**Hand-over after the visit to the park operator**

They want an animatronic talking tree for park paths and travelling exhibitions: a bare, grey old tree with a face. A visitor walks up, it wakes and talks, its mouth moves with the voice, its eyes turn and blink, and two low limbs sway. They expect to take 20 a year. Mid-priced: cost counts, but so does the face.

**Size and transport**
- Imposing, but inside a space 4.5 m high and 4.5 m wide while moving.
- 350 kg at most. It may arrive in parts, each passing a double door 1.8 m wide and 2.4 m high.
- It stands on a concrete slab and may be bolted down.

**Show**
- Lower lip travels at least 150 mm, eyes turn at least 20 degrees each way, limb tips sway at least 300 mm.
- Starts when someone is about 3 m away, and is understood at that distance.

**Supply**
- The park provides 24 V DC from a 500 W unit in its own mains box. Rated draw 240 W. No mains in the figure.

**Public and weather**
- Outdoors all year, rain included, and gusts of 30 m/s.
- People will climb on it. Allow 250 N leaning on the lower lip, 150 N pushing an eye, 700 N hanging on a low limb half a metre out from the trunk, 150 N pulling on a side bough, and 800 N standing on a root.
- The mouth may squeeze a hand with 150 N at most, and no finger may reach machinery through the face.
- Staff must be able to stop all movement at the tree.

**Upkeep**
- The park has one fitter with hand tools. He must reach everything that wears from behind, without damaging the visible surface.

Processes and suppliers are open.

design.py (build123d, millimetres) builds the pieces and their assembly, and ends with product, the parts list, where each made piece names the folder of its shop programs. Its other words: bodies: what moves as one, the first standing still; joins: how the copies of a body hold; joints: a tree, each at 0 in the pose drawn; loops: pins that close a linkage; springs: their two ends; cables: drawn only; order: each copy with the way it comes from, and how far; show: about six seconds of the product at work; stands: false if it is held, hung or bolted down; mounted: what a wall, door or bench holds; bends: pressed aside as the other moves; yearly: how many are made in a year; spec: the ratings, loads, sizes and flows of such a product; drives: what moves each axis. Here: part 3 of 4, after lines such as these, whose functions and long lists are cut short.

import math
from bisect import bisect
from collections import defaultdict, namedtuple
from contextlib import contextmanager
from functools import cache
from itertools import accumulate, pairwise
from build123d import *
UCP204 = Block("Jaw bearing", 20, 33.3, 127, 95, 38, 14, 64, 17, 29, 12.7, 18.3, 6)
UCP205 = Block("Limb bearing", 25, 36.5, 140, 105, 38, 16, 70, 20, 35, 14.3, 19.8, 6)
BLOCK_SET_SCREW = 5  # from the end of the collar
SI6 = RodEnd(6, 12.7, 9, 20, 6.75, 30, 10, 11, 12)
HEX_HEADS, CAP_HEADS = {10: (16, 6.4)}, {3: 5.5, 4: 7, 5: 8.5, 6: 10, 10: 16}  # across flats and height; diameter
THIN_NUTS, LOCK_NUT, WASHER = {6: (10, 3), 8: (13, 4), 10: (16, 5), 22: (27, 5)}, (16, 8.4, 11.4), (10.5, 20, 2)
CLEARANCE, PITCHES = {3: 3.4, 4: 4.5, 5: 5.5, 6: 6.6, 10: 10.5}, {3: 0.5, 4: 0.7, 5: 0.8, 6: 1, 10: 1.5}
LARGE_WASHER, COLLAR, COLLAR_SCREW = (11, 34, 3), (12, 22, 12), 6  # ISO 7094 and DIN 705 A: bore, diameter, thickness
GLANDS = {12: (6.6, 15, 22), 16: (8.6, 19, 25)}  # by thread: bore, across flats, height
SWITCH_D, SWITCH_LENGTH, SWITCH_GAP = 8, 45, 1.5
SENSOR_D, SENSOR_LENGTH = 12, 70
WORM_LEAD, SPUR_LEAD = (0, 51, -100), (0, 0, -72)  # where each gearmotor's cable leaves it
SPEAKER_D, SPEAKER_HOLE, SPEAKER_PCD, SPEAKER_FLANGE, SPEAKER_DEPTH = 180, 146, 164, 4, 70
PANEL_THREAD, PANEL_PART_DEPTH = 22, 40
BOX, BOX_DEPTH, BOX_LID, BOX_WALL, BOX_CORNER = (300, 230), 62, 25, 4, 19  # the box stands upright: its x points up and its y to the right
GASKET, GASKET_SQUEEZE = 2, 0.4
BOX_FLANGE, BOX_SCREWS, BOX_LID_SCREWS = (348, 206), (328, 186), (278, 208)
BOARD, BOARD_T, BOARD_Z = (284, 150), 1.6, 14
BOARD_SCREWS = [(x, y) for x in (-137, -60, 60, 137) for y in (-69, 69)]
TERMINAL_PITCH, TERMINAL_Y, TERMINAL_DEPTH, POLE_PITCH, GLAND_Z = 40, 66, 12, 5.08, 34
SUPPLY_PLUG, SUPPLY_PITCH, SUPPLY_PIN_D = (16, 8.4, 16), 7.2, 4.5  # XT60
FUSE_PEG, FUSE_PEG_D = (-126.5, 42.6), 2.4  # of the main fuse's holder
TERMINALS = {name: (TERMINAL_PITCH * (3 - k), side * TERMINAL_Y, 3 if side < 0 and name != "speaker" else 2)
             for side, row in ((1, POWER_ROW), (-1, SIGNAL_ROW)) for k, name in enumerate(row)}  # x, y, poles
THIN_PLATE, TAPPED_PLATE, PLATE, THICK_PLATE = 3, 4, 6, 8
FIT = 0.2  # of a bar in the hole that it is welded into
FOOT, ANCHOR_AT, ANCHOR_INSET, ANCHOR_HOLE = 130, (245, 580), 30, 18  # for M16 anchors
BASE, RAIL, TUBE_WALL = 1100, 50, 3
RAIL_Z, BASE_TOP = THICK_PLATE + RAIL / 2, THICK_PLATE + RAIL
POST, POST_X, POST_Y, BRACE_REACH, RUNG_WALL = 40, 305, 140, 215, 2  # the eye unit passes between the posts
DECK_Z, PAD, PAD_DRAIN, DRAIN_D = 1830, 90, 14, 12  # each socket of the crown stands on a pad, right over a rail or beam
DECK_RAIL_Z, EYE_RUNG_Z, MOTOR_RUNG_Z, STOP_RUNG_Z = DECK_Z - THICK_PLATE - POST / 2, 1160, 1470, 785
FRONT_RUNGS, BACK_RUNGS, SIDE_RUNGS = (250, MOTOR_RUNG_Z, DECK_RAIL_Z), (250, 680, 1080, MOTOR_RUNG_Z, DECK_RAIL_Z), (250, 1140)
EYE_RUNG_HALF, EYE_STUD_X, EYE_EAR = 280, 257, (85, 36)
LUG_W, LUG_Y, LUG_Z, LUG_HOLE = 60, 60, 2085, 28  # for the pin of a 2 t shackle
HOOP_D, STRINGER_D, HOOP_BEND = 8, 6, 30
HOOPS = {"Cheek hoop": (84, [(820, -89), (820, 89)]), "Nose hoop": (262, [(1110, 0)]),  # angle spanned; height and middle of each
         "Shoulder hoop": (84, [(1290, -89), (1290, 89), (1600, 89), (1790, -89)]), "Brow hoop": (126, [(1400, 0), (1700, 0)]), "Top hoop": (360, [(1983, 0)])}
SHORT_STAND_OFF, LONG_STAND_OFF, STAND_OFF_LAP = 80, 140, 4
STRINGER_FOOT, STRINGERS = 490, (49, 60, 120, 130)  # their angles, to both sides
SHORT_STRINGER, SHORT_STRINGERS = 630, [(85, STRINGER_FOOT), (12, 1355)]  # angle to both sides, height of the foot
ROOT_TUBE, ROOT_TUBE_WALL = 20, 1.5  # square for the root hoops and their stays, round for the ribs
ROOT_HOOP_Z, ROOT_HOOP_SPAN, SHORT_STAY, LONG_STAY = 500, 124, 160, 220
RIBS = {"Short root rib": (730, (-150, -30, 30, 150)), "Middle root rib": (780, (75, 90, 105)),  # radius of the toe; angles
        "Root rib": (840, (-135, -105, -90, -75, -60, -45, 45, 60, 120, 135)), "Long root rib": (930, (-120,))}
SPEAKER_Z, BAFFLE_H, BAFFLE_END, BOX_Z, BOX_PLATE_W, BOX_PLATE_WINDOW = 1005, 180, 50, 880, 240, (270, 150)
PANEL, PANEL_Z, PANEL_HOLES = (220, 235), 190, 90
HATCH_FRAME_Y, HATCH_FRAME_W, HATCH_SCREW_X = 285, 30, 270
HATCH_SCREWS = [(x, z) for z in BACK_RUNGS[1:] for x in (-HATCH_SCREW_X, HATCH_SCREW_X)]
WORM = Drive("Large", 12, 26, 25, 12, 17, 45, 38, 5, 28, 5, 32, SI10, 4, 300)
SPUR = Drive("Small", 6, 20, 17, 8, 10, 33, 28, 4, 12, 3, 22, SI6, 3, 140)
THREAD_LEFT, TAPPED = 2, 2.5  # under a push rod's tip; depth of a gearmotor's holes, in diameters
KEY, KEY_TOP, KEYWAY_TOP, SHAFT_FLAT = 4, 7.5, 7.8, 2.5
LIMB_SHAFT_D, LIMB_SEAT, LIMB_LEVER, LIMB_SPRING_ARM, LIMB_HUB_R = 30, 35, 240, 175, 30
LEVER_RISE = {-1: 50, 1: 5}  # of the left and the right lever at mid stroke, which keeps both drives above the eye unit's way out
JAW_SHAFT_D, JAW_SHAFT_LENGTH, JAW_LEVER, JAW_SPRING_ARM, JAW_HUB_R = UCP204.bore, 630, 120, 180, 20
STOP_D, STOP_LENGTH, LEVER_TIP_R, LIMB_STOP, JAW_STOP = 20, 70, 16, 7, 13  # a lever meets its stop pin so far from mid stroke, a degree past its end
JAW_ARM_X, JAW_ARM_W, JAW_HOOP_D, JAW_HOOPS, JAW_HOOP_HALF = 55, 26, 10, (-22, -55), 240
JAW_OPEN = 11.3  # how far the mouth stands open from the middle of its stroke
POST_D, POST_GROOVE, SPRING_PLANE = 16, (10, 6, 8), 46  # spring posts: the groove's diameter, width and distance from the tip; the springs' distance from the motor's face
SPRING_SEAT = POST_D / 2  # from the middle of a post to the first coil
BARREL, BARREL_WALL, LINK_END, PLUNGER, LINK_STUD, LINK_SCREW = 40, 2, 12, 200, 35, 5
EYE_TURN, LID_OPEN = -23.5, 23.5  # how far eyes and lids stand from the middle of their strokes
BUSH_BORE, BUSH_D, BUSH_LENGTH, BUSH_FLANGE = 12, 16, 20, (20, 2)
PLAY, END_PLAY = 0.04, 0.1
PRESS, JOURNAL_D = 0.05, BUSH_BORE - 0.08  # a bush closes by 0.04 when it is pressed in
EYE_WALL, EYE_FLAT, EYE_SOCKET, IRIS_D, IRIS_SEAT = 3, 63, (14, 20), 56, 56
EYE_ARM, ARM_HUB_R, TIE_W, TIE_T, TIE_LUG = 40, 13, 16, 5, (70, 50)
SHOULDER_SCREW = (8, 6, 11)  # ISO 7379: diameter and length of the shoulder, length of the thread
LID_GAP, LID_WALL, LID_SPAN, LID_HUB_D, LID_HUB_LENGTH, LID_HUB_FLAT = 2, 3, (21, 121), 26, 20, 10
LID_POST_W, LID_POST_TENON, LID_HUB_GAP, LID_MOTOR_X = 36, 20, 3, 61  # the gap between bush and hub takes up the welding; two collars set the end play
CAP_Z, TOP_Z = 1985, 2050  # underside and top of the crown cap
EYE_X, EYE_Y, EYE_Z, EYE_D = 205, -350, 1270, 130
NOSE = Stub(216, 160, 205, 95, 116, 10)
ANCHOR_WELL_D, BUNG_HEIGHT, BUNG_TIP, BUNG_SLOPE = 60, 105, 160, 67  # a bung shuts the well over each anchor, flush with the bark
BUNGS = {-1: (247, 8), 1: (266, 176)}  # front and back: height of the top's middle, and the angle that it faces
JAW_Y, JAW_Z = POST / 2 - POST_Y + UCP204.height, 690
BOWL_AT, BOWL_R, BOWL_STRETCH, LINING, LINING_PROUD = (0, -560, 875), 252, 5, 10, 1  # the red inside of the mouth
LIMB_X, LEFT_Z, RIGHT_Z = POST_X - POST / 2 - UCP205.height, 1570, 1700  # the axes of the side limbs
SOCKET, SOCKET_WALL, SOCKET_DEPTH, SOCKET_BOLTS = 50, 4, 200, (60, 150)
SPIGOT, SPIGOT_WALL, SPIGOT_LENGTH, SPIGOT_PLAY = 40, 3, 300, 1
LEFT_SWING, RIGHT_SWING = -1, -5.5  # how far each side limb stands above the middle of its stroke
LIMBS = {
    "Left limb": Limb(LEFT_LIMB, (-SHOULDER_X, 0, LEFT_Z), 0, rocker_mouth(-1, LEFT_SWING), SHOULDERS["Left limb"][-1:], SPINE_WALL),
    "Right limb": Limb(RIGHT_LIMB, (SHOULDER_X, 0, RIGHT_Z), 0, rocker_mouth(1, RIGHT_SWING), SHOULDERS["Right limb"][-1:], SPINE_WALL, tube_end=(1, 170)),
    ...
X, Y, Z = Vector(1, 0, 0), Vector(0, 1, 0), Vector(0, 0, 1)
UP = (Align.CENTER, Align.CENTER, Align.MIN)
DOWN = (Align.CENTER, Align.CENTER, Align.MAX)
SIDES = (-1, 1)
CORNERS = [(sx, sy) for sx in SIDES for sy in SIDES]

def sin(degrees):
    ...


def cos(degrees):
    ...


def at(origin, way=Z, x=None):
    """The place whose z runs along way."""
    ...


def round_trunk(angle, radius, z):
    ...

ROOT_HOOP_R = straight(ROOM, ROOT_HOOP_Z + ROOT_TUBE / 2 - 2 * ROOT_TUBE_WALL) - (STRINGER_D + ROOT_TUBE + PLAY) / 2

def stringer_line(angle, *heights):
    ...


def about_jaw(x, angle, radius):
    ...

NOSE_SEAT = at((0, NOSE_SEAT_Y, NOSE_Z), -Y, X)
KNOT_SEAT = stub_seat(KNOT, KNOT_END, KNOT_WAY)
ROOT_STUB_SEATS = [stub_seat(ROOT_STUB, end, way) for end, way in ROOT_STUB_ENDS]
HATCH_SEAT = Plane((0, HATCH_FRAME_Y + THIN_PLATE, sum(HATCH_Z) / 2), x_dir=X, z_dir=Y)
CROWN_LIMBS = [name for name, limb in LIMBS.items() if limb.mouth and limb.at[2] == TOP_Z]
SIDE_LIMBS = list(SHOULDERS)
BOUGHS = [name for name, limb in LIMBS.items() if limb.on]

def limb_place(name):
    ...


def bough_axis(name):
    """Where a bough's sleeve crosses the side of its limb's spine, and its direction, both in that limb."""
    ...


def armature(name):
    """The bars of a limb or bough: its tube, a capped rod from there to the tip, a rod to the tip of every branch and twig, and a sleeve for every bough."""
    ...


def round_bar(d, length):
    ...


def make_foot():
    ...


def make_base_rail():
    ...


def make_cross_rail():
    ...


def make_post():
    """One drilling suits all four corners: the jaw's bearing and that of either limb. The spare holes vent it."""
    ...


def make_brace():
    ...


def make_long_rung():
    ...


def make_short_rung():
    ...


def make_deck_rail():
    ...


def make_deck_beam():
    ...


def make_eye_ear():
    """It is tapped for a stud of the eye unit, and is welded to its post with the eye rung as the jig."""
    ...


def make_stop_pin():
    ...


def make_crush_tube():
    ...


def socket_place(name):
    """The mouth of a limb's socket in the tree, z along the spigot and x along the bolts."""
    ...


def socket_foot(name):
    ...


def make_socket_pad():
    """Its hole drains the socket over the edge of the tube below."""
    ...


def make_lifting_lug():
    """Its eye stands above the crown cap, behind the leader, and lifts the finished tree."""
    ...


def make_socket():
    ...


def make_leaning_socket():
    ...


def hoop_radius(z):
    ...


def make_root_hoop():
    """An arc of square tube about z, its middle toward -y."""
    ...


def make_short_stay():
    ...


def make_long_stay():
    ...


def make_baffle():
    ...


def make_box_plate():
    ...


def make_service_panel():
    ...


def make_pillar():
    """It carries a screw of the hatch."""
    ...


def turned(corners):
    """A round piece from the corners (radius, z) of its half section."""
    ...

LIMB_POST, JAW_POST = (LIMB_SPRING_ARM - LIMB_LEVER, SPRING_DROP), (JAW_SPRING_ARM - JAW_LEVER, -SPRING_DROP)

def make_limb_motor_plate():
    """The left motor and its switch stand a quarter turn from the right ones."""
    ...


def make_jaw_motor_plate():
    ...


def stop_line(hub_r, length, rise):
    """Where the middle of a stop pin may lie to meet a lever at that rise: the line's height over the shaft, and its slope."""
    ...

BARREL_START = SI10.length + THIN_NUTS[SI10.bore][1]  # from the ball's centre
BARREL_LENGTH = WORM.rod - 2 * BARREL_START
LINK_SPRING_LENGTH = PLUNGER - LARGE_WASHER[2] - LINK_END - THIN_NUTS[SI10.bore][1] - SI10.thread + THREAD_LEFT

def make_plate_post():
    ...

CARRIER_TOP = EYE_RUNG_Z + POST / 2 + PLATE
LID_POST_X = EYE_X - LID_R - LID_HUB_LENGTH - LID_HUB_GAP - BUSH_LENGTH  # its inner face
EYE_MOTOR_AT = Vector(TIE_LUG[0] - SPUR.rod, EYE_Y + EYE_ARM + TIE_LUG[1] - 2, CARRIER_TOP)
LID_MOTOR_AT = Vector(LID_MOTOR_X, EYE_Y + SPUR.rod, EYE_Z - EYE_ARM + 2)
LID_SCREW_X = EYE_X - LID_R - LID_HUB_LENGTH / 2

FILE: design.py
def make_control_board():
    with BuildPart() as board:
        with BuildSketch():
            Rectangle(*BOARD)
            with Locations(*BOARD_SCREWS):
                Circle(3.2 / 2, mode=Mode.SUBTRACT)
            with Locations(TERMINALS["supply"][:2]), GridLocations(SUPPLY_PITCH, 0, 2, 1):
                Circle(SUPPLY_PIN_D / 2, mode=Mode.SUBTRACT)
            with Locations(FUSE_PEG):
                Circle(FUSE_PEG_D / 2, mode=Mode.SUBTRACT)
        extrude(amount=BOARD_T)
    return board.part


def make_iris():
    with BuildPart() as iris:
        Sphere(EYE_D / 2)
        with Locations((0, 0, IRIS_SEAT)):
            Cylinder((IRIS_D - FIT) / 2, EYE_D, align=UP, mode=Mode.INTERSECT)
    return iris.part


def make_hex_bolt(d, length):
    flats, height = HEX_HEADS[d]
    with BuildPart() as bolt:
        with BuildSketch():
            RegularPolygon(flats / 2, 6, major_radius=False)
        extrude(amount=height)
        Cylinder(d / 2, length, align=DOWN)
    return bolt.part


def make_cap_screw(d, length):
    with BuildPart() as screw:
        Cylinder(CAP_HEADS[d] / 2, d, align=UP)
        Cylinder(d / 2, length, align=DOWN)
        with BuildSketch(Plane.XY.offset(d)):
            RegularPolygon(0.4 * d, 6, major_radius=False)
        extrude(amount=-d / 2, mode=Mode.SUBTRACT)
    return screw.part


def make_set_screw(d, length):
    with BuildPart() as screw:
        Cylinder(d / 2, length, align=DOWN)
        with BuildSketch():
            RegularPolygon(d / 4, 6, major_radius=False)
        extrude(amount=-d / 2, mode=Mode.SUBTRACT)
    return screw.part


def make_shoulder_screw():
    d, shoulder, thread = SHOULDER_SCREW
    with BuildPart() as screw:
        Cylinder(6.5, 5.5, align=UP)
        Cylinder((d - PLAY) / 2, shoulder, align=DOWN)
        Cylinder(SI6.bore / 2, shoulder + thread, align=DOWN)
        with BuildSketch(Plane.XY.offset(5.5)):
            RegularPolygon(2, 6, major_radius=False)
        extrude(amount=-3, mode=Mode.SUBTRACT)
    return screw.part


def make_thin_nut(d):
    flats, height = THIN_NUTS[d]
    with BuildPart() as nut:
        with BuildSketch():
            RegularPolygon(flats / 2, 6, major_radius=False)
            Circle(d / 2, mode=Mode.SUBTRACT)
        extrude(amount=height)
    return nut.part


def make_lock_nut():
    flats, hexagon, height = LOCK_NUT
    with BuildPart() as nut:
        with BuildSketch():
            RegularPolygon(flats / 2, 6, major_radius=False)
        extrude(amount=hexagon)
        Cylinder(flats / 2 - 0.5, height, align=UP)
        Cylinder(10 / 2, height, align=UP, mode=Mode.SUBTRACT)
    return nut.part


def make_washer(size):
    bore, outer, thickness = size
    return turned([(bore / 2, 0), (outer / 2, 0), (outer / 2, thickness), (bore / 2, thickness)])


def make_collar():
    with BuildPart() as collar:
        add(make_washer(COLLAR))
        with Locations(at(Z * COLLAR[2] / 2, X)):
            Cylinder(COLLAR_SCREW / 2, COLLAR[1], align=UP, mode=Mode.SUBTRACT)
    return collar.part


PUSH_ROD = SPUR.rod - 2 * (SI6.length - SI6.thread + THREAD_LEFT)


def make_threaded_rod(d, length):
    with BuildPart() as rod:
        Cylinder(d / 2, length, align=DOWN)
    return rod.part


def make_rod_end(end):
    """The ball's axis is z, the shank points along x."""
    with BuildPart() as head:
        Cylinder(end.head_d / 2, end.head_w)
        with BuildSketch(Plane.YZ.offset(end.head_d / 2 - 2)):
            Circle(end.head_w / 2 - 0.2)
        with BuildSketch(Plane.YZ.offset(end.length - end.thread - 2)):
            Circle(end.shank_d / 2)
        loft()
        with BuildSketch(Plane.YZ.offset(end.length)):
            Circle(end.shank_d / 2)
        extrude(amount=-end.thread - 2)
        with BuildSketch(Plane.YZ.offset(end.length)):
            RegularPolygon(end.flats / 2, 6, major_radius=False)
        extrude(amount=-end.bore * 0.7)
        with Locations(at(X * end.length, X)):
            Hole(end.bore / 2, end.thread)
        Sphere((end.ball_d + PLAY) / 2, mode=Mode.SUBTRACT)
    return head.part


def make_rod_end_ball(end):
    with BuildPart() as ball:
        Sphere(end.ball_d / 2)
        Cylinder(end.ball_d, end.ball_w, mode=Mode.INTERSECT)
        Cylinder((end.bore + PLAY) / 2, end.ball_w, mode=Mode.SUBTRACT)
    return ball.part


def make_pillow_block(block):
    """About its shaft along z, its foot toward -x."""
    with BuildPart() as housing:
        with BuildSketch(Plane.YZ.offset(-block.height)):
            RectangleRounded(block.length, block.foot_w, 12)
            with GridLocations(block.pitch, 0, 2, 1):
                SlotOverall(19, 13, mode=Mode.SUBTRACT)
        extrude(amount=block.foot_t)
        with BuildSketch():
            Circle(block.housing_d / 2)
            Rectangle(block.height - 1, block.housing_d, align=(Align.MAX, Align.CENTER))
        extrude(amount=block.housing_w / 2, both=True)
        with Locations(at(X * (block.housing_d / 2 - 2), X)):  # grease nipple
            Cylinder(3, 10, align=UP)
        Cylinder(block.ring_d / 2 + PLAY, block.foot_w, mode=Mode.SUBTRACT)
    return housing.part


def make_block_ring(block):
    """The inner ring, its collar toward +z."""
    with BuildPart() as ring:
        with BuildSketch(Plane.XY.offset(-block.short)):
            Circle(block.ring_d / 2)
            Circle(block.bore / 2, mode=Mode.SUBTRACT)
        extrude(amount=block.short + block.long)
        with Locations(at(Z * (block.long - BLOCK_SET_SCREW), X)):
            Cylinder(block.screw / 2, block.ring_d, align=UP, mode=Mode.SUBTRACT)
    return ring.part


def motor_face_holes(drive):
    """The bore of the shaft and the four tapped holes."""
    with BuildPart() as cuts:
        Cylinder(drive.shaft_d / 2 + PLAY, 40)
        with GridLocations(drive.square, drive.square, 2, 2):
            Cylinder(drive.screw / 2, TAPPED * drive.screw, align=DOWN)
    return cuts.part


def make_worm_gearmotor():
    """Its face is z = 0; the motor lies along -x, on the worm's centre line."""
    worm_y, worm_z = 20, -62
    with BuildPart() as case:
        with BuildSketch():
            RectangleRounded(45, 45, 4)
        extrude(amount=-40)
        Cylinder(WORM.pilot / 2, 2, align=UP)
        with Locations((-4, 10, worm_z)):
            Box(53, 65, 45)
        with BuildSketch(Plane((-30, worm_y, worm_z), z_dir=-X, x_dir=Y)):
            RectangleRounded(63, 63, 10)
        extrude(amount=15)
        with Locations(at((-45, worm_y, worm_z), -X)):
            Cylinder(31, 105, align=UP)
        with Locations(at((-135, worm_y, worm_z), Y)):  # brush caps
            Cylinder(7, 74)
        with Locations((0, WORM_LEAD[1], worm_z)):  # terminal box and gland
            Box(42, 20, 42)
        with Locations(WORM_LEAD):
            Cylinder(8, 20, align=UP)
        add(motor_face_holes(WORM), mode=Mode.SUBTRACT)
    return case.part


def make_worm_output():
    with BuildPart() as shaft:
        with Locations((0, 0, WORM.reach)):
            Cylinder((WORM.shaft_d - 0.02) / 2, WORM.reach + 20 - END_PLAY, align=DOWN)
            chamfer(shaft.edges().sort_by(Axis.Z)[-1], 0.5)
        with Locations((0, 0, WORM.reach - 1)):
            Box(KEY_TOP, KEY - 0.02, 16, align=(Align.MAX, Align.CENTER, Align.MAX))
    return shaft.part


def make_spur_gearmotor():
    """Its face is z = 0."""
    with BuildPart() as case:
        Cylinder(37 / 2, 28, align=DOWN)
        Cylinder(34 / 2, -SPUR_LEAD[2], align=DOWN)
        Cylinder(SPUR.pilot / 2, PLATE, align=UP)
        add(motor_face_holes(SPUR), mode=Mode.SUBTRACT)
    return case.part


def make_spur_output():
    with BuildPart() as shaft:
        with Locations((0, 0, SPUR.reach)):
            Cylinder((SPUR.shaft_d - 0.02) / 2, SPUR.reach + 20 - END_PLAY, align=DOWN)
            chamfer(shaft.edges().sort_by(Axis.Z)[-1], 0.3)
        with Locations((-SHAFT_FLAT, 0, SPUR.reach)):
            Box(SPUR.shaft_d, SPUR.shaft_d, 12, align=(Align.MAX, Align.CENTER, Align.MAX), mode=Mode.SUBTRACT)
    return shaft.part


def make_home_switch():
    return round_bar(SWITCH_D, SWITCH_LENGTH)


def make_sensor():
    return round_bar(SENSOR_D - FIT, SENSOR_LENGTH)


def make_speaker():
    """Its flange stands on z = 0, its cone faces -z."""
    rim = SPEAKER_HOLE / 2
    with BuildPart() as speaker:
        add(turned([(0, 24), (18, 30), (rim - 4, 0), (SPEAKER_D / 2, 0), (SPEAKER_D / 2, SPEAKER_FLANGE), (rim, SPEAKER_FLANGE), (34, 45), (45, 45), (45, SPEAKER_DEPTH), (0, SPEAKER_DEPTH)]))
        with PolarLocations(SPEAKER_PCD / 2, 4, 45):
            Cylinder(CLEARANCE[4] / 2, 2 * SPEAKER_FLANGE, mode=Mode.SUBTRACT)
    return speaker.part


def make_stop_button():
    r = PANEL_THREAD / 2
    return turned([(0, -PANEL_PART_DEPTH), (r, -PANEL_PART_DEPTH), (r, 0), (15, 0), (15, 10), (9, 10), (9, 18), (20, 20), (20, 28), (14, 33), (0, 34)])


def make_inlet():
    r = PANEL_THREAD / 2
    return turned([(0, -PANEL_PART_DEPTH), (r, -PANEL_PART_DEPTH), (r, 0), (15, 0), (15, 3), (12, 3), (12, 18), (9, 18), (9, 5), (0, 5)])


def box_room(grown=0):
    """The outline of the room in the box, inside its corner posts."""
    with BuildSketch() as room:
        Rectangle(*(size - 2 * (BOX_WALL - grown) for size in BOX))
        with GridLocations(*BOX, 2, 2):
            Rectangle(2 * (BOX_CORNER - grown), 2 * (BOX_CORNER - grown), mode=Mode.SUBTRACT)
    return room.sketch


def make_box():
    with BuildPart() as box:
        with BuildSketch():
            RectangleRounded(*BOX, 8)
        extrude(amount=BOX_DEPTH)
        with BuildSketch():  # its fixing holes lie outside the sealed room
            RectangleRounded(*BOX_FLANGE, 8)
        extrude(amount=BOX_WALL)
        with BuildSketch(Plane.XY.offset(BOX_WALL)):
            add(box_room())
        extrude(amount=BOX_DEPTH, mode=Mode.SUBTRACT)
        with Locations(*BOARD_SCREWS):
            Cylinder(3.5, BOARD_Z, align=UP)
        with Locations(*[(x, y, BOARD_Z) for x, y in BOARD_SCREWS]):
            Hole(3 / 2, BOARD_Z - BOX_WALL)
        with GridLocations(*BOX_SCREWS, 2, 2):
            Cylinder(CLEARANCE[4] / 2, BOX_WALL, align=UP, mode=Mode.SUBTRACT)
        with Locations((0, 0, BOX_DEPTH)), GridLocations(*BOX_LID_SCREWS, 2, 2):
            Hole(4 / 2, 14)
        for name in TERMINALS:
            with Locations(gland_place(name)):
                Cylinder(gland_size(name) / 2, BOX_WALL, align=DOWN, mode=Mode.SUBTRACT)
    return box.part


def gland_size(name):
    return max(GLANDS) if name == "supply" else min(GLANDS)


def terminal_piece(name):
    return "Supply terminal" if name == "supply" else f"Terminal {TERMINALS[name][2]}-pole"


def gland_place(name):
    x, y, _ = TERMINALS[name]
    return at((x, math.copysign(BOX[1] / 2, y), GLAND_Z), Y * y, X)


def box_rim(width):
    """A band along the middle of the wall."""
    return box_room((BOX_WALL + width) / 2) - box_room((BOX_WALL - width) / 2)


def make_box_gasket():
    with BuildPart() as gasket:
        extrude(box_rim(GASKET), GASKET)
    return gasket.part


def make_box_lid():
    with BuildPart() as lid:
        with BuildSketch():
            RectangleRounded(*BOX, 8)
        extrude(amount=BOX_LID)
        extrude(box_room(), BOX_LID - BOX_WALL, mode=Mode.SUBTRACT)
        extrude(box_rim(GASKET + 3 * FIT), GASKET - GASKET_SQUEEZE, mode=Mode.SUBTRACT)
        with GridLocations(*BOX_LID_SCREWS, 2, 2):
            Cylinder(CLEARANCE[4] / 2, BOX_LID, align=UP, mode=Mode.SUBTRACT)
    return lid.part


def make_gland(size):
    bore, flats, height = GLANDS[size]
    cap = 0.555 * flats
    with BuildPart() as gland:
        add(turned([(bore / 2, -8), (size / 2, -8), (size / 2, 5.5), (cap, 5.5), (cap, height - 6), (size / 2, height), (bore / 2, height)]))
        with BuildSketch():
            RegularPolygon(flats / 2, 6, major_radius=False)
            Circle(bore / 2, mode=Mode.SUBTRACT)
        extrude(amount=3.5)
    return gland.part


def make_supply_terminal():
    """The header and its hooded plug as one, the cable entering from +y."""
    with BuildPart() as terminal:
        Box(*SUPPLY_PLUG, align=UP)
        with Locations((0, 0, 12)):
            Box(SUPPLY_PLUG[0], TERMINAL_DEPTH, 14, align=UP)
    return terminal.part


def make_terminal(poles):
    """A keyed header and its screw plug as one, the wires entering from +y."""
    with BuildPart() as terminal:
        Box(poles * POLE_PITCH + 2, TERMINAL_DEPTH - 3, 12, align=UP)
        with Locations((0, 0, 12)):
            Box(poles * POLE_PITCH, TERMINAL_DEPTH, 14, align=UP)
    return terminal.part


# ---------------------------------------------------------------- where each copy stands, what holds it, and in which order it goes in
PLACES, BODIES, JOINS, STEPS = defaultdict(list), defaultdict(list), [], [[]]
JOINTS, LOOPS, SPRINGS, DRIVES, BENDS, LEADS = [], [], [], [], [], {}
SOCKET_IN_PLACE = at(-X * SPIGOT_PLAY, -Z, Y)
HATCH_WAY = 1200  # from anywhere in the trunk out through the hatch


def xyz(vector):
    return [round(value, 3) + 0 for value in Vector(vector)]


def z_of(place, length=1):
    return Plane(place).z_dir * length


def flipped(place, depth=0):
    """The place on the far side of a wall, looking the other way."""
    return place * Pos(0, 0, -depth) * Rot(180, 0, 0)


def copy_of(piece, place, body="frame", **joins):
    PLACES[piece].append(place)
    copy = f"{piece}-{len(PLACES[piece])}"
    BODIES[body].append(copy)
    JOINS.extend([copy, other, kind] for kind, others in joins.items() for other in others)
    return copy


def step(copies, *moves, **words):
    """The moves lead from its place outward."""
    way = {"path": list(map(xyz, moves))} if len(moves) > 1 else {"from": xyz(moves[0].normalized()), "travel": round(moves[0].length)} if moves else {}
    STEPS[-1].append({"put": copies, **way, **words})
    return copies


def fit(piece, place, *moves, body="frame", **joins):
    return step([copy_of(piece, place, body, **joins)], *moves)[0]


def drive_in(piece, place, travel, body="frame", via=(), **joins):
    """It goes in along its own axis; via is the way from there to the outside."""
    return fit(piece, place, z_of(place, travel), *via, body=body, **joins)


@contextmanager
def on_the_bench(name, *moves, **words):
    STEPS.append([])
    yield
    steps = STEPS.pop()
    STEPS[-1].append({"group": name, "steps": steps})
    step([f"@{name}"], *moves, **words)


def through_bolt(length, head, grip, body="frame", via=()):
    drive_in(f"Bolt M10x{length}", head, length + 2, body, via)
    drive_in("Lock nut M10", flipped(head, grip), length - grip + 2, body)


def hinge(name, moves, point, axis, on="frame", **words):
    JOINTS.append({"name": name, "type": "hinge", "on": on, "moves": moves, "at": xyz(point), "axis": xyz(axis), **words})


def limb_pivot(side):
    return Vector(side * LIMB_X, 0, RIGHT_Z if side > 0 else LEFT_Z)


def limb_lever_way(side, swing=0):
    return Vector(-side * cos(LEVER_RISE[side] - swing), 0, sin(LEVER_RISE[side] - swing))


def limb_plate_place(side):
    """The left drive lies on the front of the cage and the right one on its back, each with its rod square to its lever."""
    return at(limb_pivot(side) + Y * side * (POST_Y - POST / 2), Y * -side, limb_lever_way(side)) * Pos(LIMB_LEVER, WORM.rod)


def weld_base():
    """Gives the two rails that carry the posts, and the back cross rail."""
    feet = {(sx, sy): copy_of("Foot", Pos(sx * ANCHOR_AT[0], sy * ANCHOR_AT[1]) * Rot(0, 0, math.degrees(math.atan2(sy, -sx)) - 45) * Pos(ANCHOR_INSET - FOOT / 2, ANCHOR_INSET - FOOT / 2))
            for sx, sy in CORNERS}
    step(list(feet.values()))
    rails = {sx: fit("Base rail", at((sx * POST_X, (RAIL - BASE) / 2, RAIL_Z), Y, X * sx), Z * 100, weld=[feet[sx, sy] for sy in SIDES]) for sx in SIDES}
    cross = [fit("Cross rail", at((-POST_X, sy * (BASE - RAIL) / 2, RAIL_Z), X, Y * sy), Z * 100, weld=[*rails.values(), *(feet[sx, sy] for sx in SIDES)]) for sy in SIDES]
    return rails, cross[-1]


def weld_deck(rails):
    """A beam between the deck rails under each front socket, the pads and sockets of the crown, and the lifting lug."""
    feet = {name: socket_foot(name) for name in CROWN_LIMBS}
    beams = {name: fit("Deck beam", at((foot.X, POST / 2 - POST_Y, DECK_RAIL_Z), Y, Z), Z * 100, weld=rails.values()) for name, foot in feet.items() if foot.Y < 0}
    for name, foot in feet.items():
        pad = drive_in("Socket pad", Pos(foot - Z * THICK_PLATE) * Rot(0, 0, 90 * (name in beams)), 100, weld=[rails[-1], beams[name]] if name in beams else [rails[1]])
        fit("Socket" if LIMBS[name].mouth[2] == 90 else "Leaning socket", socket_place(name) * SOCKET_IN_PLACE, Z * 300, weld=[pad])
    fit("Lifting lug", at((socket_foot("Leader").X - THICK_PLATE / 2, LUG_Y, LUG_Z), X, Y), Z * 300, weld=[beams["Leader"]])

def weld_frame():
    """MIG fillets all round, the crush tubes ground flush; gives the posts by their corner."""
    rails, back_rail = weld_base()
    posts, rungs = {}, {}
    for sx, sy in CORNERS:
        foot, out = Vector(sx * POST_X, sy * POST_Y, BASE_TOP), Y * sy
        posts[sx, sy] = fit("Post", Pos(foot), Z * 100, weld=[rails[sx]])
        fit("Brace", at(foot + out * (POST / 2 + BRACE_REACH - POST * cos(45)), Z - out, Z + out), (Z + out) * 100, weld=[posts[sx, sy], rails[sx]])
    for sy, heights in zip(SIDES, (FRONT_RUNGS, BACK_RUNGS)):
        for z in heights:
            rungs[sy, z] = fit("Deck rail" if z == DECK_RAIL_Z else "Long rung", at((POST / 2 - POST_X, sy * POST_Y, z), X, Z), Y * sy * 500, weld=[posts[sx, sy] for sx in SIDES])
    for sx in SIDES:
        for z in SIDE_RUNGS:
            fit("Short rung", at((sx * POST_X, POST / 2 - POST_Y, z), Y, Z), X * sx * 400, weld=[posts[sx, sy] for sy in SIDES])
    for sx in SIDES:
        pivot, stop_z = limb_pivot(sx), DECK_RAIL_Z - (POST + STOP_D) / 2
        bolts = [(posts[sx, -1], Vector(sx * POST_X, -POST_Y, JAW_Z + side * UCP204.pitch / 2), -Y) for side in SIDES]
        bolts += [(posts[sx, sy], Vector(sx * POST_X, sy * POST_Y, pivot.Z + side * UCP205.pitch / 2), X * sx) for sy, side in CORNERS]
        for tube, middle, way in bolts:
            drive_in("Crush tube", at(middle - way * POST / 2, way), POST + 10, weld=[tube])
        drive_in("Eye ear", at((sx * EYE_STUD_X, -POST_Y - POST / 2, EYE_RUNG_Z), -Y, X * sx), 500, weld=[posts[sx, -1]])
        plate = drive_in("Limb motor plate", limb_plate_place(sx), 80, via=[Z * 700], weld=[rungs[sx, MOTOR_RUNG_Z]])
        drive_in("Plate post", limb_plate_place(sx) * Pos(*LIMB_POST), 60, weld=[plate])
        height, slope = stop_line(LIMB_HUB_R, LIMB_LEVER, LEVER_RISE[sx] + LIMB_STOP)
        stop = Vector(pivot.X - sx * (stop_z - pivot.Z - height) / slope, sx * (POST_Y + POST / 2 - STOP_LENGTH), stop_z)
        drive_in("Stop pin", at(stop, Y * sx), 500, weld=[rungs[sx, DECK_RAIL_Z]])
    place = at((POST_X - POST / 2 - PLATE, JAW_Y + JAW_LEVER, JAW_Z - WORM.rod), X, Y)
    plate = fit("Jaw motor plate", place, X * -200, Y * -800, weld=[posts[1, sy] for sy in SIDES])
    drive_in("Plate post", flipped(place * Pos(*JAW_POST, PLATE)), 60, weld=[plate])
    rung = fit("Short rung", at((POST_X, POST / 2 - POST_Y, STOP_RUNG_Z), Y, Z), X * 400, weld=[posts[1, sy] for sy in SIDES])
    (height, slope), stop_z = stop_line(JAW_HUB_R, JAW_SPRING_ARM, JAW_STOP), STOP_RUNG_Z - (POST + STOP_D) / 2
    drive_in("Stop pin", at((POST_X + POST / 2 - STOP_LENGTH, JAW_Y + (stop_z - JAW_Z - height) / slope, stop_z), X), 300, weld=[rung])
    drive_in("Baffle", at((0, -POST_Y - POST / 2, SPEAKER_Z), -Y, X), 500, weld=[posts[sx, -1] for sx in SIDES])
    drive_in("Box plate", at((0, POST_Y + POST / 2, BOX_Z), Y, Z), 500, weld=[rungs[1, z] for z in BACK_RUNGS[1:3]])
    fit("Service panel", at((0, BASE / 2 - RAIL - THIN_PLATE, PANEL_Z), Y, -X), Z * 300, weld=[back_rail])
    for x, z in HATCH_SCREWS:
        drive_in("Pillar", at((x, POST_Y + POST / 2, z), Y), 400, weld=[rungs[1, z]])
    weld_deck({sy: rungs[sy, DECK_RAIL_Z] for sy in SIDES})
    return posts


def weld_roots(posts):
    """On each side a root hoop between four stays, and ribs from it down to their shoes; gives the hoops by their side, and the ribs by their angle."""
    hoops, ribs = {}, {}
    for sx in SIDES:
        stays = []
        for sy in SIDES:
            for piece, length, out, aside in (("Short stay", SHORT_STAY, X * sx, Y * sy * (POST_Y + (POST + ROOT_TUBE) / 2)), ("Long stay", LONG_STAY, Y * sy, X * sx * (POST_X + (POST + ROOT_TUBE) / 2))):
                end, level = math.sqrt(ROOT_HOOP_R ** 2 - aside.length ** 2), ROOT_HOOP_Z + ROOT_TUBE * (1 if out.Y else -1)
                stays.append(drive_in(piece, at(out * (end - length) + aside + Z * level, out, Z), 400, weld=[posts[sx, sy]]))
        hoops[sx] = fit("Root hoop", Pos(0, 0, ROOT_HOOP_Z) * Rot(0, 0, 90 * sx), X * sx * 400, weld=stays)
    for piece, (toe, angles) in RIBS.items():
        for angle in angles:
            ribs[angle] = fit(piece, Rot(0, 0, angle), round_trunk(angle, 500, 0), weld=[hoops[math.copysign(1, angle)]])
            fit("Rib shoe", Pos(round_trunk(angle, toe, 0)), round_trunk(angle, 300, 0), weld=[ribs[angle]])
    return hoops, ribs


def weld_cage(posts):
    """Hoops on stand-offs and stringers over them; gives the angle and the copy of each stringer and rib, and the top hoop."""
    root_hoops, ribs = weld_roots(posts)
    hoops = [(copy, ROOT_HOOP_Z, 90 * side, ROOT_HOOP_SPAN) for side, copy in root_hoops.items()]
    for z, middle, name, span in sorted((*place, name, span) for name, (span, places) in HOOPS.items() for place in places if place[0] < DECK_Z):
        holds = []
        for sx, sy in CORNERS:
            out, aside = (Y * sy, X * sx * (POST_X + (POST + HOOP_D) / 2)) if name == "Brow hoop" else (X * sx, Y * sy * (POST_Y + (POST + HOOP_D) / 2))
            end = math.sqrt(hoop_radius(z) ** 2 - aside.length ** 2) + STAND_OFF_LAP
            if (out * end + aside).get_angle(round_trunk(middle, 1, 0)) < span / 2:
                kind, length = ("Short", SHORT_STAND_OFF) if name == "Shoulder hoop" else ("Long", LONG_STAND_OFF)
                holds.append(drive_in(f"{kind} stand-off", at(out * (end - length) + aside + Z * (z - HOOP_D), out), 400, weld=[posts[sx, sy]]))
        hoops.append((fit(name, Pos(0, 0, z) * Rot(0, 0, middle), Z * (LUG_Z + LUG_W - z), weld=holds), z, middle, span))

    def crossed(angle, low, high):
        return [copy for copy, z, middle, span in hoops if low < z < high and cos(angle - middle) > cos(span / 2)]
    stringers = {}
    for side in SIDES:
        for angle in (side * angle for angle in STRINGERS):
            stringers[angle] = fit("Stringer", Rot(0, 0, angle), round_trunk(angle, 500, 0), weld=crossed(angle, STRINGER_FOOT, CAP_Z))
        for angle, foot in ((side * angle, foot) for angle, foot in SHORT_STRINGERS):
            low, high = stringer_line(angle, foot, foot + SHORT_STRINGER)
            stringers[angle] = fit("Short stringer", at(low, high - low), round_trunk(angle, 500, 0), weld=crossed(angle, foot, foot + SHORT_STRINGER))
    top = drive_in("Top hoop", Pos(0, 0, HOOPS["Top hoop"][1][0][0]), 150, weld=[copy for angle, copy in stringers.items() if abs(angle) != SHORT_STRINGERS[0][0]])
    fit("Nose loop", Pos(0, 0, HOOPS["Nose hoop"][1][0][0] - HOOP_D), Y * -200, weld=["Nose hoop-1"])
    return [*stringers.items(), *ribs.items()], top


def slide_on_block(block, place, body, travel, via=()):
    step([copy_of(block.name, place), copy_of(f"{block.name} ring", place, body)], z_of(place, -travel))
    drive_in(f"Set screw M{block.screw}x{block.screw}", place * at((block.bore / 2 + block.screw, 0, block.long - BLOCK_SET_SCREW), X), 70, body, via)


def bolt_block(block, place, length, via=()):
    for side in SIDES:
        seat = place * at((block.foot_t - block.height, side * block.pitch / 2, 0), X)
        drive_in("Washer M10", seat, 20)
        through_bolt(length, seat * Pos(0, 0, WASHER[2]), WASHER[2] + block.foot_t + POST, via=via)


def stroke(drive, face, pivot, tip, axis):
    """The angles about the axis between which the crank rocks the lever, from where it stands."""
    flat = lambda vector: vector - axis * vector.dot(axis)
    base, arm = flat(face.position - pivot), flat(tip - pivot)
    now = math.degrees(math.atan2(base.cross(arm).dot(axis), base.dot(arm)))
    ends = [math.degrees(math.acos((base.length ** 2 + arm.length ** 2 - (drive.rod + side * drive.throw) ** 2) / (2 * base.length * arm.length))) for side in SIDES]
    low, high = sorted(math.copysign(end, now) - now for end in ends)
    return [round(low, 3), round(high, 3)]


def screw_on_rod_end(drive, head, rod_body, body):
    """With its lock nut; the head's z is the ball's axis, and its x points along the rod."""
    inward = Plane(head).x_dir
    fit(f"Thin nut M{drive.end.bore}", at(head.position + inward * drive.end.length, inward), inward * -40, body=rod_body)
    step([copy_of(f"{drive.name} rod end", head, rod_body), copy_of(f"{drive.name} rod end ball", head, body)], inward * -40)


def build_link(spring, heads, rod_body, bodies):
    """The barrel stands on the crank's rod end. The plunger hangs from the lever's, and its nut holds the spring compressed; a vice closes the spring to start that nut."""
    crank_end, lever_end = (head * at(X * BARREL_START, -X, Z) for head in heads)
    barrel = fit("Link barrel", flipped(crank_end), body=rod_body)
    drive_in("Link foot", crank_end * Pos(0, 0, -LINK_END), 20, rod_body, weld=[barrel])
    drive_in("Link stud", crank_end * Pos(0, 0, LINK_STUD - LINK_END), 20, rod_body)
    screw_on_rod_end(WORM, heads[0], rod_body, bodies[0])
    with on_the_bench(f"{rod_body} plunger", z_of(lever_end, BARREL_LENGTH)):
        seat = lever_end * Pos(0, 0, -LINK_END - LINK_SPRING_LENGTH - LARGE_WASHER[2])
        fit(f"Screw M10x{PLUNGER}", flipped(seat), body=rod_body)
        for piece, height in (("Large washer", 0), (spring, LARGE_WASHER[2]), ("Link head", LARGE_WASHER[2] + LINK_SPRING_LENGTH)):
            drive_in(piece, seat * Pos(0, 0, height), PLUNGER + 2, rod_body)
        screw_on_rod_end(WORM, heads[1], rod_body, bodies[1])
    for side in SIDES:
        drive_in(f"Screw M{LINK_SCREW}x10", lever_end * at((side * BARREL / 2, 0, -LINK_END / 2), X * side), 12, rod_body)


def crank_drive(name, drive, motor, face, tip, follower, via=(), link_spring=None):
    """Home switch, gearmotor, crank and push rod or spring link. The motor's face looks along z, its switch lies on x, and the rod ends on the follower at the tip.
    Motor screws, set screws and the screws in tapped pin holes go in with threadlocker."""
    end, size, crank_body, rod_body = drive.end, drive.name, f"{name} crank", f"{name} rod"
    local = (face.inverse() * Pos(tip)).position
    span = math.hypot(local.X, local.Y)
    angle = math.degrees(math.atan2(local.Y, local.X) + math.acos((drive.throw ** 2 + span ** 2 - drive.rod ** 2) / (2 * drive.throw * span)))
    shaft = face * Rot(0, 0, angle)
    switch = flipped(face * Pos(drive.switch_r, 0, drive.reach - drive.crank_t - SWITCH_GAP))
    drive_in("Home switch", switch, 20)
    drive_in("Thin nut M8x1", face * Pos(drive.switch_r, 0, PLATE), 10)
    drive_in("Thin nut M8x1", flipped(face * Pos(drive.switch_r, 0)), SWITCH_LENGTH)
    parts = step([copy_of(motor, face), copy_of(f"{motor} shaft", shaft, crank_body)], z_of(face, -drive.reach - 5), *via)
    for sx, sy in CORNERS:
        drive_in(f"Screw M{drive.screw}x{16 if drive is WORM else 12}", face * Pos(sx * drive.square / 2, sy * drive.square / 2, PLATE), 20)
    drive_in(f"{size} crank", shaft * Pos(0, 0, drive.reach - drive.crank_t), drive.crank_t + 2, crank_body)
    bears, length = (KEY_TOP, 8) if drive is WORM else (SHAFT_FLAT, 6)
    drive_in(f"Set screw M{drive.set_screw}x{length}", shaft * at((-bears - length, 0, drive.reach - drive.crank_t / 2), -X), 12, crank_body)
    pins, bodies = [shaft * Pos(drive.throw, 0, drive.reach), face * Pos(local.X, local.Y, drive.reach)], (crank_body, follower)
    for pin, body in zip(pins, bodies):
        drive_in(f"{size} spacer", pin, 10, body)
    balls = [(pin * Pos(0, 0, drive.spacer + end.ball_w / 2)).position for pin in pins]
    along = (balls[1] - balls[0]).normalized()
    eyes = [at(ball, z_of(face), inward) for ball, inward in zip(balls, (along, -along))]
    with on_the_bench(f"{name} push rod", z_of(face, 20)):
        if link_spring:
            build_link(link_spring, eyes, rod_body, bodies)
        else:
            fit(f"{size} push rod", at(balls[1] - along * (drive.rod - PUSH_ROD) / 2, along), body=rod_body)
            for eye, body in zip(eyes, bodies):
                screw_on_rod_end(drive, eye, rod_body, body)
    heads = [pin * Pos(0, 0, drive.spacer + end.ball_w) for pin in pins]
    if drive is WORM:
        drive_in("Bolt M10x30", heads[0], 32, crank_body)
        through_bolt(40, heads[1], end.ball_w + drive.spacer + THICK_PLATE, follower)
    else:
        for head, body in zip(heads, bodies):
            drive_in("Screw M6x20", head, 22, body)
    hinge(crank_body, crank_body, face.position, z_of(face))
    hinge(rod_body, rod_body, balls[0], z_of(face), on=crank_body)
    LOOPS.append({"between": [rod_body, follower], "at": xyz(balls[1]), "axis": xyz(z_of(face))})
    rated, speed = GEARMOTORS[motor][1:3]
    DRIVES.append({"joint": crank_body, "by": parts, "rated": rated, "peak": 2 * rated, "speed": 6 * speed})
    LEADS[f"{name} motor"] = face * flipped(Pos(WORM_LEAD if drive is WORM else SPUR_LEAD))
    LEADS[f"{name} switch"] = switch * Pos(0, 0, SWITCH_LENGTH)


def hook_spring(piece, face, plate_post, lever_post, body):
    """From the post on the motor's plate up to the post on the lever; a spring puller stretches it on."""
    low, high = (post + z_of(face, SPRING_PLANE - (post - face.position).dot(z_of(face))) for post in (plate_post, lever_post))
    way = (high - low).normalized()
    copy = fit(piece, at(low + way * SPRING_SEAT, way), z_of(face, 40))
    SPRINGS.append({"copy": copy, "from": ["frame", xyz(low + way * SPRING_SEAT)], "to": [body, xyz(high - way * SPRING_SEAT)]})


def build_rocker(name, side, swing, spring):
    body, pivot, plate, inward = name.lower(), limb_pivot(side), limb_plate_place(side), Y * -side
    lever_way, lever_y = limb_lever_way(side, swing), inward * (POST / 2 + WORM.reach - THICK_PLATE - POST_Y)
    lift = ((socket_place(name) * Pos(0, 0, -SOCKET_DEPTH / 2)).position - pivot).normalized()
    blocks = [at(pivot + Y * sy * POST_Y, Y * -sy, X * -side) for sy in SIDES]
    with on_the_bench(f"{body} rocker", Z * -6, X * -side * 70, Y * 800):
        shaft = fit("Limb shaft", at(pivot, Y), body=body)
        cheeks = [drive_in("Rocker cheek", at(pivot + Y * sy * SOCKET / 2 + inward * SPIGOT_PLAY, Y * sy, lift), 150, body, weld=[shaft]) for sy in SIDES]
        fit("Socket", socket_place(name) * SOCKET_IN_PLACE, lift * 60, body=body, weld=cheeks)
        arm = fit("Limb lever", at(pivot + lever_y, inward, lever_way), inward * -80, body=body, weld=[shaft])
        drive_in("Lever post", at(pivot + lever_y + lever_way * LIMB_SPRING_ARM, inward), 40, body, weld=[arm])
        for place in blocks:
            slide_on_block(UCP205, place, body, 50)
    for place in blocks:
        bolt_block(UCP205, place, 75, [Y * math.copysign(600, place.position.Y)])
    face, tip = plate * Rot(0, 0, 90 * (side < 0)), pivot + lever_way * LIMB_LEVER
    hinge(body, body, pivot, inward, range=stroke(WORM, face, pivot, tip, inward))
    crank_drive(body, WORM, "Limb gearmotor", face, tip, body, [inward * -60, Z * 800], "Limb link spring")
    hook_spring(spring, face, (plate * Pos(*LIMB_POST)).position, pivot + lever_way * LIMB_SPRING_ARM, body)


def build_jaw():
    """Gives the hoops that carry the chin."""
    pivot, lever_way, lever_x = Vector(0, JAW_Y, JAW_Z), Vector(0, cos(JAW_OPEN), sin(JAW_OPEN)), X * (POST_X - POST / 2 - WORM.reach + THICK_PLATE)
    radial = lambda angle: about_jaw(0, angle, 1) - pivot
    with on_the_bench("jaw frame", Z * 110, Y * -800, turn={"at": xyz(pivot), "axis": xyz(Y), "angle": 28}):
        shaft = fit("Jaw shaft", at(pivot - X * JAW_SHAFT_LENGTH / 2, X), body="jaw")
        arms = [drive_in("Jaw arm", at(pivot + X * sx * JAW_ARM_X, X * sx, radial(sum(JAW_HOOPS) / 2)), POST_X, "jaw", weld=[shaft]) for sx in SIDES]
        hoops = [fit("Jaw hoop", at(pivot, X.cross(radial(angle)), X), radial(angle) * 60, body="jaw", weld=arms) for angle in JAW_HOOPS]
        arm = fit("Jaw lever", at(pivot + lever_x, -X, lever_way), X * 80, body="jaw", weld=[shaft])
        drive_in("Lever post", at(pivot + lever_x + lever_way * JAW_SPRING_ARM, -X), 40, "jaw", weld=[arm])
    for sx in SIDES:
        place = at(pivot + X * sx * POST_X, X * -sx, Y)
        slide_on_block(UCP204, place, "jaw", 400, [X * sx * 400])
        bolt_block(UCP204, place, 70, [Y * 85, X * sx * 400])
    face, tip = at((POST_X - POST / 2, JAW_Y + JAW_LEVER, JAW_Z - WORM.rod), -X, -Z), pivot + lever_way * JAW_LEVER
    hinge("jaw", "jaw", pivot, -X, range=stroke(WORM, face, pivot, tip, -X))
    crank_drive("jaw", WORM, "Jaw gearmotor", face, tip, "jaw", [X * 10, Z * 200, X * 400], "Jaw link spring")
    hook_spring("Jaw spring", face, face.position + Vector(0, *JAW_POST), pivot + lever_way * JAW_SPRING_ARM, "jaw")
    return hoops


def clamp_arm(place, body):
    drive_in("Set screw M4x6", place * at((-JOURNAL_D / 2 - 6, 0, THICK_PLATE / 2), -X), 10, body)


def build_eye_unit():
    """It goes in, and comes out for service, straight through the hatch and between the posts, and hangs on two studs.
    Epoxy holds the balls on their spindles and the irises in the balls."""
    eyes = {side: Pos(side * EYE_X, EYE_Y, EYE_Z) * Rot(0, 0, EYE_TURN) for side in SIDES}
    bodies, lid_pivot = dict(zip(SIDES, ("left eye", "right eye"))), Vector(0, EYE_Y, EYE_Z)
    arm_way, tie_z = Vector(-sin(EYE_TURN), cos(EYE_TURN)), CARRIER_TOP - BUSH_LENGTH
    pins = {side: Vector(side * EYE_X, EYE_Y, tie_z) + arm_way * EYE_ARM for side in SIDES}
    arms = {side: at((side * EYE_X, EYE_Y, tie_z - END_PLAY - THICK_PLATE), Z, arm_way) for side in SIDES}
    eye_face, lug = at(EYE_MOTOR_AT, -Z, Y), (pins[-1] + pins[1]) / 2 + Vector(TIE_LUG)
    lever_way = Vector(0, -sin(LID_OPEN), -cos(LID_OPEN))
    lid_face, lid_lever = at(LID_MOTOR_AT, -X, -Y), at(lid_pivot + X * (LID_MOTOR_X - SPUR.reach), X, lever_way)
    studs = [at((side * EYE_STUD_X, POST / 2 - POST_Y, EYE_RUNG_Z), Y) for side in SIDES]
    collars = [at(lid_pivot + X * side * (LID_POST_X - BUSH_FLANGE[1] - END_PLAY), X * -side, Z) for side in SIDES]
    with on_the_bench("eye unit", Y * HATCH_WAY):
        rung = fit("Eye rung", at((-EYE_RUNG_HALF, -POST_Y, EYE_RUNG_Z), X, Z))
        for stud in studs:
            drive_in("Crush tube", stud * Pos(0, 0, -POST), POST + 10, weld=[rung])
        carrier = drive_in("Eye carrier", Pos(0, 0, CARRIER_TOP - PLATE), 20, weld=[rung])
        posts = {side: fit("Lid post", at(lid_pivot + X * (side * LID_POST_X - THICK_PLATE * (side < 0)), X, -Z), Z * 120, weld=[carrier]) for side in SIDES}
        fit("Lid motor plate", lid_face, Z * 120, weld=[carrier])
        for side in SIDES:
            drive_in("Bush", at(lid_pivot + X * side * LID_POST_X, X * -side), 30, press=[posts[side]])
            drive_in("Bush", Pos(side * EYE_X, EYE_Y, CARRIER_TOP), 30, press=[carrier])
        for collar in collars:
            fit("Shaft collar", collar, Z * 60, body="lids")
        fit("Eye arm", lid_lever, Z * 60, body="lids")
        drive_in("Lid shaft", at(lid_pivot, X, Vector(0, -cos(sum(LID_SPAN) / 2), sin(sum(LID_SPAN) / 2))), 300, "lids")
        clamp_arm(lid_lever, "lids")
        for collar in collars:
            drive_in(f"Set screw M{COLLAR_SCREW}x6", collar * at((JOURNAL_D / 2 + 6, 0, COLLAR[2] / 2), X), 10, "lids")
        spindles = {side: drive_in("Eye spindle", Pos(side * EYE_X, EYE_Y, CARRIER_TOP + BUSH_FLANGE[1]), 40, bodies[side]) for side in SIDES}
        with on_the_bench("tie bar", Z * -40):
            fit("Tie bar", Pos((pins[-1] + pins[1]) / 2), body="tie bar")
            for side in SIDES:
                fit("Eye arm", arms[side], Z * -20, body=bodies[side])
                drive_in("Shoulder screw", Pos(pins[side] + Z * (SHOULDER_SCREW[1] - END_PLAY)), 20, bodies[side])
                drive_in("Thin nut M6", flipped(Pos(pins[side]), END_PLAY + THICK_PLATE), 10, bodies[side])
        for side in SIDES:
            clamp_arm(arms[side], bodies[side])
        crank_drive("eye", SPUR, "Eye gearmotor", eye_face, lug, "tie bar")
        drive_in("Thin nut M6", Pos(lug + Z * TIE_T), 4, "tie bar", [Y * -200])
        crank_drive("lid", SPUR, "Lid gearmotor", lid_face, lid_pivot + lever_way * EYE_ARM, "lids")
        for side in SIDES:
            ball = drive_in("Eyeball", eyes[side], 60, bodies[side], glue=[spindles[side]])
            drive_in("Iris", eyes[side] * at((0, 0, 0), -Y), 20, bodies[side], glue=[ball])
            lid = at(eyes[side].position, X * -side, Plane(PLACES["Lid shaft"][0]).x_dir)
            fit("Eyelid", lid, Plane(lid).x_dir * 80, body="lids")
            drive_in("Screw M3x16", lid * at((LID_HUB_FLAT, 0, EYE_X - LID_SCREW_X), X), 20, "lids")
    for stud in studs:
        drive_in("Washer M10", stud, HATCH_WAY)
        drive_in("Lock nut M10", stud * Pos(0, 0, WASHER[2]), HATCH_WAY)
    turn = stroke(SPUR, eye_face, lug - arm_way * EYE_ARM, lug, Z)
    for side in SIDES:
        hinge(bodies[side], bodies[side], eyes[side].position, Z, range=turn)
    hinge("tie bar", "tie bar", pins[1], Z, on=bodies[1])
    LOOPS.append({"between": ["tie bar", bodies[-1]], "at": xyz(pins[-1]), "axis": xyz(Z)})
    hinge("lids", "lids", lid_pivot, X, range=stroke(SPUR, lid_face, lid_pivot, lid_pivot + lever_way * EYE_ARM, X))


BOX_PLACE = at((0, POST_Y + POST / 2 + TAPPED_PLATE, BOX_Z), Y, Z)
SENSOR_PLACE = NOSE_SEAT * Pos(0, 0, NOSE.length - 2 - SENSOR_LENGTH)


def fit_electrics():
    speaker = at((0, -POST_Y - POST / 2, SPEAKER_Z), Y, X)
    drive_in("Speaker", speaker, 100)
    for spot in PolarLocations(SPEAKER_PCD / 2, 4, 45):
        drive_in("Screw M4x8", speaker * spot * Pos(0, 0, SPEAKER_FLANGE), 80)
    LEADS["speaker"] = speaker * Pos(0, 0, SPEAKER_DEPTH)
    for side, piece in zip(SIDES, ("Supply inlet", "Stop button")):
        place = at((side * PANEL_HOLES / 2, BASE / 2 - RAIL, PANEL_Z), Y)
        drive_in(piece, place, 100)
        drive_in("Panel nut", flipped(place, THIN_PLATE), PANEL_PART_DEPTH)
        LEADS["supply" if side < 0 else "stop button"] = flipped(place, PANEL_PART_DEPTH)
    with on_the_bench("control box", Y * 400):
        fit("Box", BOX_PLACE)
        for name in TERMINALS:
            drive_in("Supply gland" if name == "supply" else "Gland", BOX_PLACE * gland_place(name), 20)
        with on_the_bench("board", Y * 80):
            board = fit("Control board", BOX_PLACE * Pos(0, 0, BOARD_Z))
            for name, (x, y, _) in TERMINALS.items():
                drive_in(terminal_piece(name), BOX_PLACE * Pos(x, y, BOARD_Z + BOARD_T) * Rot(0, 0, 180 * (y < 0)), 20, solder=[board])
        for x, y in BOARD_SCREWS:
            drive_in("Screw M3x8", BOX_PLACE * Pos(x, y, BOARD_Z + BOARD_T), 60)
    for spot in GridLocations(*BOX_SCREWS, 2, 2):
        drive_in("Screw M4x8", BOX_PLACE * spot * Pos(0, 0, BOX_WALL), 80)
    with on_the_bench("box cover", Y * 300):
        lid = fit("Box lid", BOX_PLACE * Pos(0, 0, BOX_DEPTH))
        fit("Box gasket", BOX_PLACE * Pos(0, 0, BOX_DEPTH - GASKET_SQUEEZE), Y * -10, glue=[lid])  # it comes fitted in the lid's groove
    for spot in GridLocations(*BOX_LID_SCREWS, 2, 2):
        drive_in("Screw M4x35", BOX_PLACE * spot * Pos(0, 0, BOX_DEPTH + BOX_LID), 40)


def build_limb(name, body):
    """The armature is welded, the foam is moulded round it, and its boughs slide into their sleeves: epoxy holds them there, and contact adhesive by their cones."""
    place, bars, steel = limb_place(name), armature(name), {}
    if LIMBS[name].mouth:
        steel[None] = fit("Spigot", socket_place(name) * Pos(0, 0, -SOCKET_DEPTH), body=body)
        for depth in SOCKET_BOLTS:
            drive_in("Crush tube", socket_place(name) * at((-SPIGOT / 2, 0, -depth), X), SPIGOT + 10, body, weld=[steel[None]])
    for key, bar in bars.items():
        way = (bar.line[1] - bar.line[0]).normalized() * 80 if key in (0, "cap", "tip", *BOUGHS) else Y * 60
        holds = [steel[bar.on]] if bar.on in steel else []
        steel[key] = fit(bar.piece, place * bar.place, *[way.rotate(Axis.Z, LIMBS[name].turn)] * bool(holds), body=body, weld=holds)
    foam = step([copy_of(name, place, body, overmould=[copy for key, copy in steel.items() if key is not None or name in CROWN_LIMBS])], in_place="poured")[0]
    for bough in (bough for bough in BOUGHS if bough in bars):
        with on_the_bench(bough.lower(), bough_axis(bough)[1].rotate(Axis.Z, LIMBS[name].turn) * 300):
            JOINS.extend([own, other, "glue"] for own, other in zip(build_limb(bough, body), (foam, steel[bough])))
    return foam, steel[0]


def fit_limb(name, shells):
    """It plugs into the finished trunk and pulls straight out again, so the tree ships without its crown; its two screws are reached through the hatch."""
    body, socket = name.lower() if name in SIDE_LIMBS else "frame", socket_place(name)
    with on_the_bench(name.lower(), z_of(socket, 2 * SOCKET_DEPTH)):
        foam, _ = build_limb(name, body)
        if name in SIDE_LIMBS:
            sleeve = fit(f"{name.split()[0]} cuff", limb_place(name), z_of(socket, -3 * SOCKET_DEPTH), body=body, glue=[foam])
            BENDS.extend([sleeve, shell] for shell in shells)
    x, z = socket.position.X, LIMBS[name].at[2]
    lane_x, lane_z, clear = (math.copysign(180, x), z - 60, 18) if name in SIDE_LIMBS else (95 if x > 95 else -80, DECK_Z + 40, 50)
    for depth in SOCKET_BOLTS:
        head = socket * at((-SPIGOT / 2, 0, -depth), -X)
        for piece, place, travel in (("Screw M10x60", head, 60 + clear), ("Lock nut M10", flipped(head, SPIGOT + SOCKET_WALL), clear)):
            free = place.position + z_of(place, travel)
            drive_in(piece, place, travel, body, [X * (lane_x - free.X), Z * (lane_z - free.Z), Y * HATCH_WAY])


def fit_skin(carriers, top_hoop, jaw_hoops):
    """Contact adhesive holds each shell to its stringers and ribs, to the cap, and to the other along both seams; gives the two shells.
    The underside is open to the floor, for the cage to drain and the motors to cool."""
    for side in SIDES:  # the eye unit's studs, set with threadlocker
        drive_in("Bolt M10x65", at((side * EYE_STUD_X, -POST_Y - POST / 2 - THICK_PLATE, EYE_RUNG_Z), -Y), 600)
    cap = fit("Crown cap", Location(), Z * 200, glue=[top_hoop, "Lifting lug-1"])
    chin = fit("Chin", Location(), (about_jaw(0, sum(JAW_HOOPS) / 2, 12) - about_jaw(0, 0, 0)), Y * -20, Z * 120, Y * -600, body="jaw", glue=jaw_hoops)
    lining = fit("Mouth lining", Location(), (Z - Y) * 100, Y * -400, body="jaw", glue=[chin])
    fit("Palate", Pos(Vector(BOWL_AT) - Z), Z * 40, Y * -400, body="jaw", glue=[lining])
    face = fit("Face shell", Location(), Y * -900, glue=[cap, *(copy for angle, copy in carriers if abs(angle) <= 90)])
    back = fit("Back shell", Location(), Y * 900, glue=[cap, face, *(copy for angle, copy in carriers if abs(angle) >= 90)])
    nose = drive_in("Nose", NOSE_SEAT, 300, glue=[face])
    drive_in("Infrared sensor", SENSOR_PLACE, 100, glue=[nose])
    drive_in("Knot", KNOT_SEAT, 200, glue=[face])
    for seat in ROOT_STUB_SEATS:
        drive_in("Root stub", seat, 300, glue=[face])
    return face, back


def shut_trunk(shells):
    """On site, once the tree is anchored: the bungs, and the hatch that gives access to box, drives, eye unit and the limbs' screws."""
    for shell, (sy, (z, angle)) in zip(shells, BUNGS.items()):
        for sx in SIDES:
            drive_in("Anchor bung", Pos(sx * ANCHOR_AT[0], sy * ANCHOR_AT[1], z - BUNG_HEIGHT) * Rot(0, 0, sx * angle), 300, press=[shell])
    with on_the_bench("hatch", Y * 500):
        frame = fit("Hatch frame", Location(HATCH_SEAT.offset(-THIN_PLATE)))
        fit("Hatch", Location(), Y * 200, glue=[frame])
    for x, z in HATCH_SCREWS:
        drive_in("Screw M6x16", at((x, HATCH_FRAME_Y + THIN_PLATE, z), Y), 400)


# A gearmotor: what is bought, rated N m, turns a minute, grams
GEARMOTORS = {"Limb gearmotor": ("worm and planetary gear motor 24 V 60 W 250:1 IP65 with thermal cut-out", 15, 11, 2300), "Jaw gearmotor": ("worm gear motor 24 V 60 W 50:1 IP65 with thermal cut-out", 5.3, 56, 2000),
              "Eye gearmotor": ("spur gear motor 37 mm 24 V 10 W 150:1", 1.5, 30, 230), "Lid gearmotor": ("spur gear motor 37 mm 24 V 15 W 70:1", 1.2, 65, 230)}
SKIN_CARRIERS, TOP_HOOP = weld_cage(weld_frame())
build_rocker("Left limb", -1, LEFT_SWING, "Left spring")
build_rocker("Right limb", 1, RIGHT_SWING, "Right spring")
JAW_HOOP_COPIES = build_jaw()
fit_electrics()
SHELLS = fit_skin(SKIN_CARRIERS, TOP_HOOP, JAW_HOOP_COPIES)
build_eye_unit()
for limb_name in (*SIDE_LIMBS, *CROWN_LIMBS):
    fit_limb(limb_name, SHELLS)
shut_trunk(SHELLS)
LEADS["sensor"] = flipped(SENSOR_PLACE)


def cable(name, d, lane, *corners):
    """From its terminal out through the gland to its lane beside the box, round the corners, and straight into the part that it serves.
    The ties that hold it to posts and rungs are left out."""
    x, y, _ = TERMINALS[name]
    side, lead = math.copysign(1, y), LEADS[name]
    start = (BOX_PLACE * Pos(x, y + side * TERMINAL_DEPTH / 2, GLAND_Z)).position
    line = [start, Vector(side * lane, start.Y, start.Z), Vector(side * lane, start.Y, corners[0]), *map(Vector, corners[1:]), lead.position + z_of(lead, 45), lead.position]
    points = []
    for a, b in pairwise(line):
        way, bend = (b - a).normalized(), min(5 * d, (b - a).length * 0.45)
        points += [(a + way * bend * (a is not start), way), (b - way * bend * (b is not line[-1]), way)]
    return {"d": d, "finish": "black rubber", "through": [["frame", xyz(point), xyz(way)] for point, way in points]}


if __name__ == "__main__":
    assembly = Compound(children=[
        *[place * make_foot() for place in PLACES["Foot"]],  # Foot
        *[place * make_base_rail() for place in PLACES["Base rail"]],  # Base rail
        *[place * make_cross_rail() for place in PLACES["Cross rail"]],  # Cross rail
        *[place * make_post() for place in PLACES["Post"]],  # Post
        *[place * make_brace() for place in PLACES["Brace"]],  # Brace
        *[place * make_long_rung() for place in PLACES["Long rung"]],  # Long rung
        *[place * make_deck_rail() for place in PLACES["Deck rail"]],  # Deck rail
        *[place * make_short_rung() for place in PLACES["Short rung"]],  # Short rung
        *[place * make_crush_tube() for place in PLACES["Crush tube"]],  # Crush tube
        *[place * make_eye_ear() for place in PLACES["Eye ear"]],  # Eye ear
        *[place * make_limb_motor_plate() for place in PLACES["Limb motor plate"]],  # Limb motor plate
        *[place * make_plate_post() for place in PLACES["Plate post"]],  # Plate post
        *[place * make_stop_pin() for place in PLACES["Stop pin"]],  # Stop pin
        PLACES["Jaw motor plate"][0] * make_jaw_motor_plate(),  # Jaw motor plate-1
        PLACES["Baffle"][0] * make_baffle(),  # Baffle-1
        PLACES["Box plate"][0] * make_box_plate(),  # Box plate-1
        PLACES["Service panel"][0] * make_service_panel(),  # Service panel-1
        *[place * make_pillar() for place in PLACES["Pillar"]],  # Pillar
        *[place * make_deck_beam() for place in PLACES["Deck beam"]],  # Deck beam
        *[place * make_socket_pad() for place in PLACES["Socket pad"]],  # Socket pad
        *[place * make_socket() for place in PLACES["Socket"]],  # Socket
        PLACES["Leaning socket"][0] * make_leaning_socket(),  # Leaning socket-1
        PLACES["Lifting lug"][0] * make_lifting_lug(),  # Lifting lug-1
        *[place * make_short_stay() for place in PLACES["Short stay"]],  # Short stay
        *[place * make_long_stay() for place in PLACES["Long stay"]],  # Long stay
        *[place * make_root_hoop() for place in PLACES["Root hoop"]],  # Root hoop
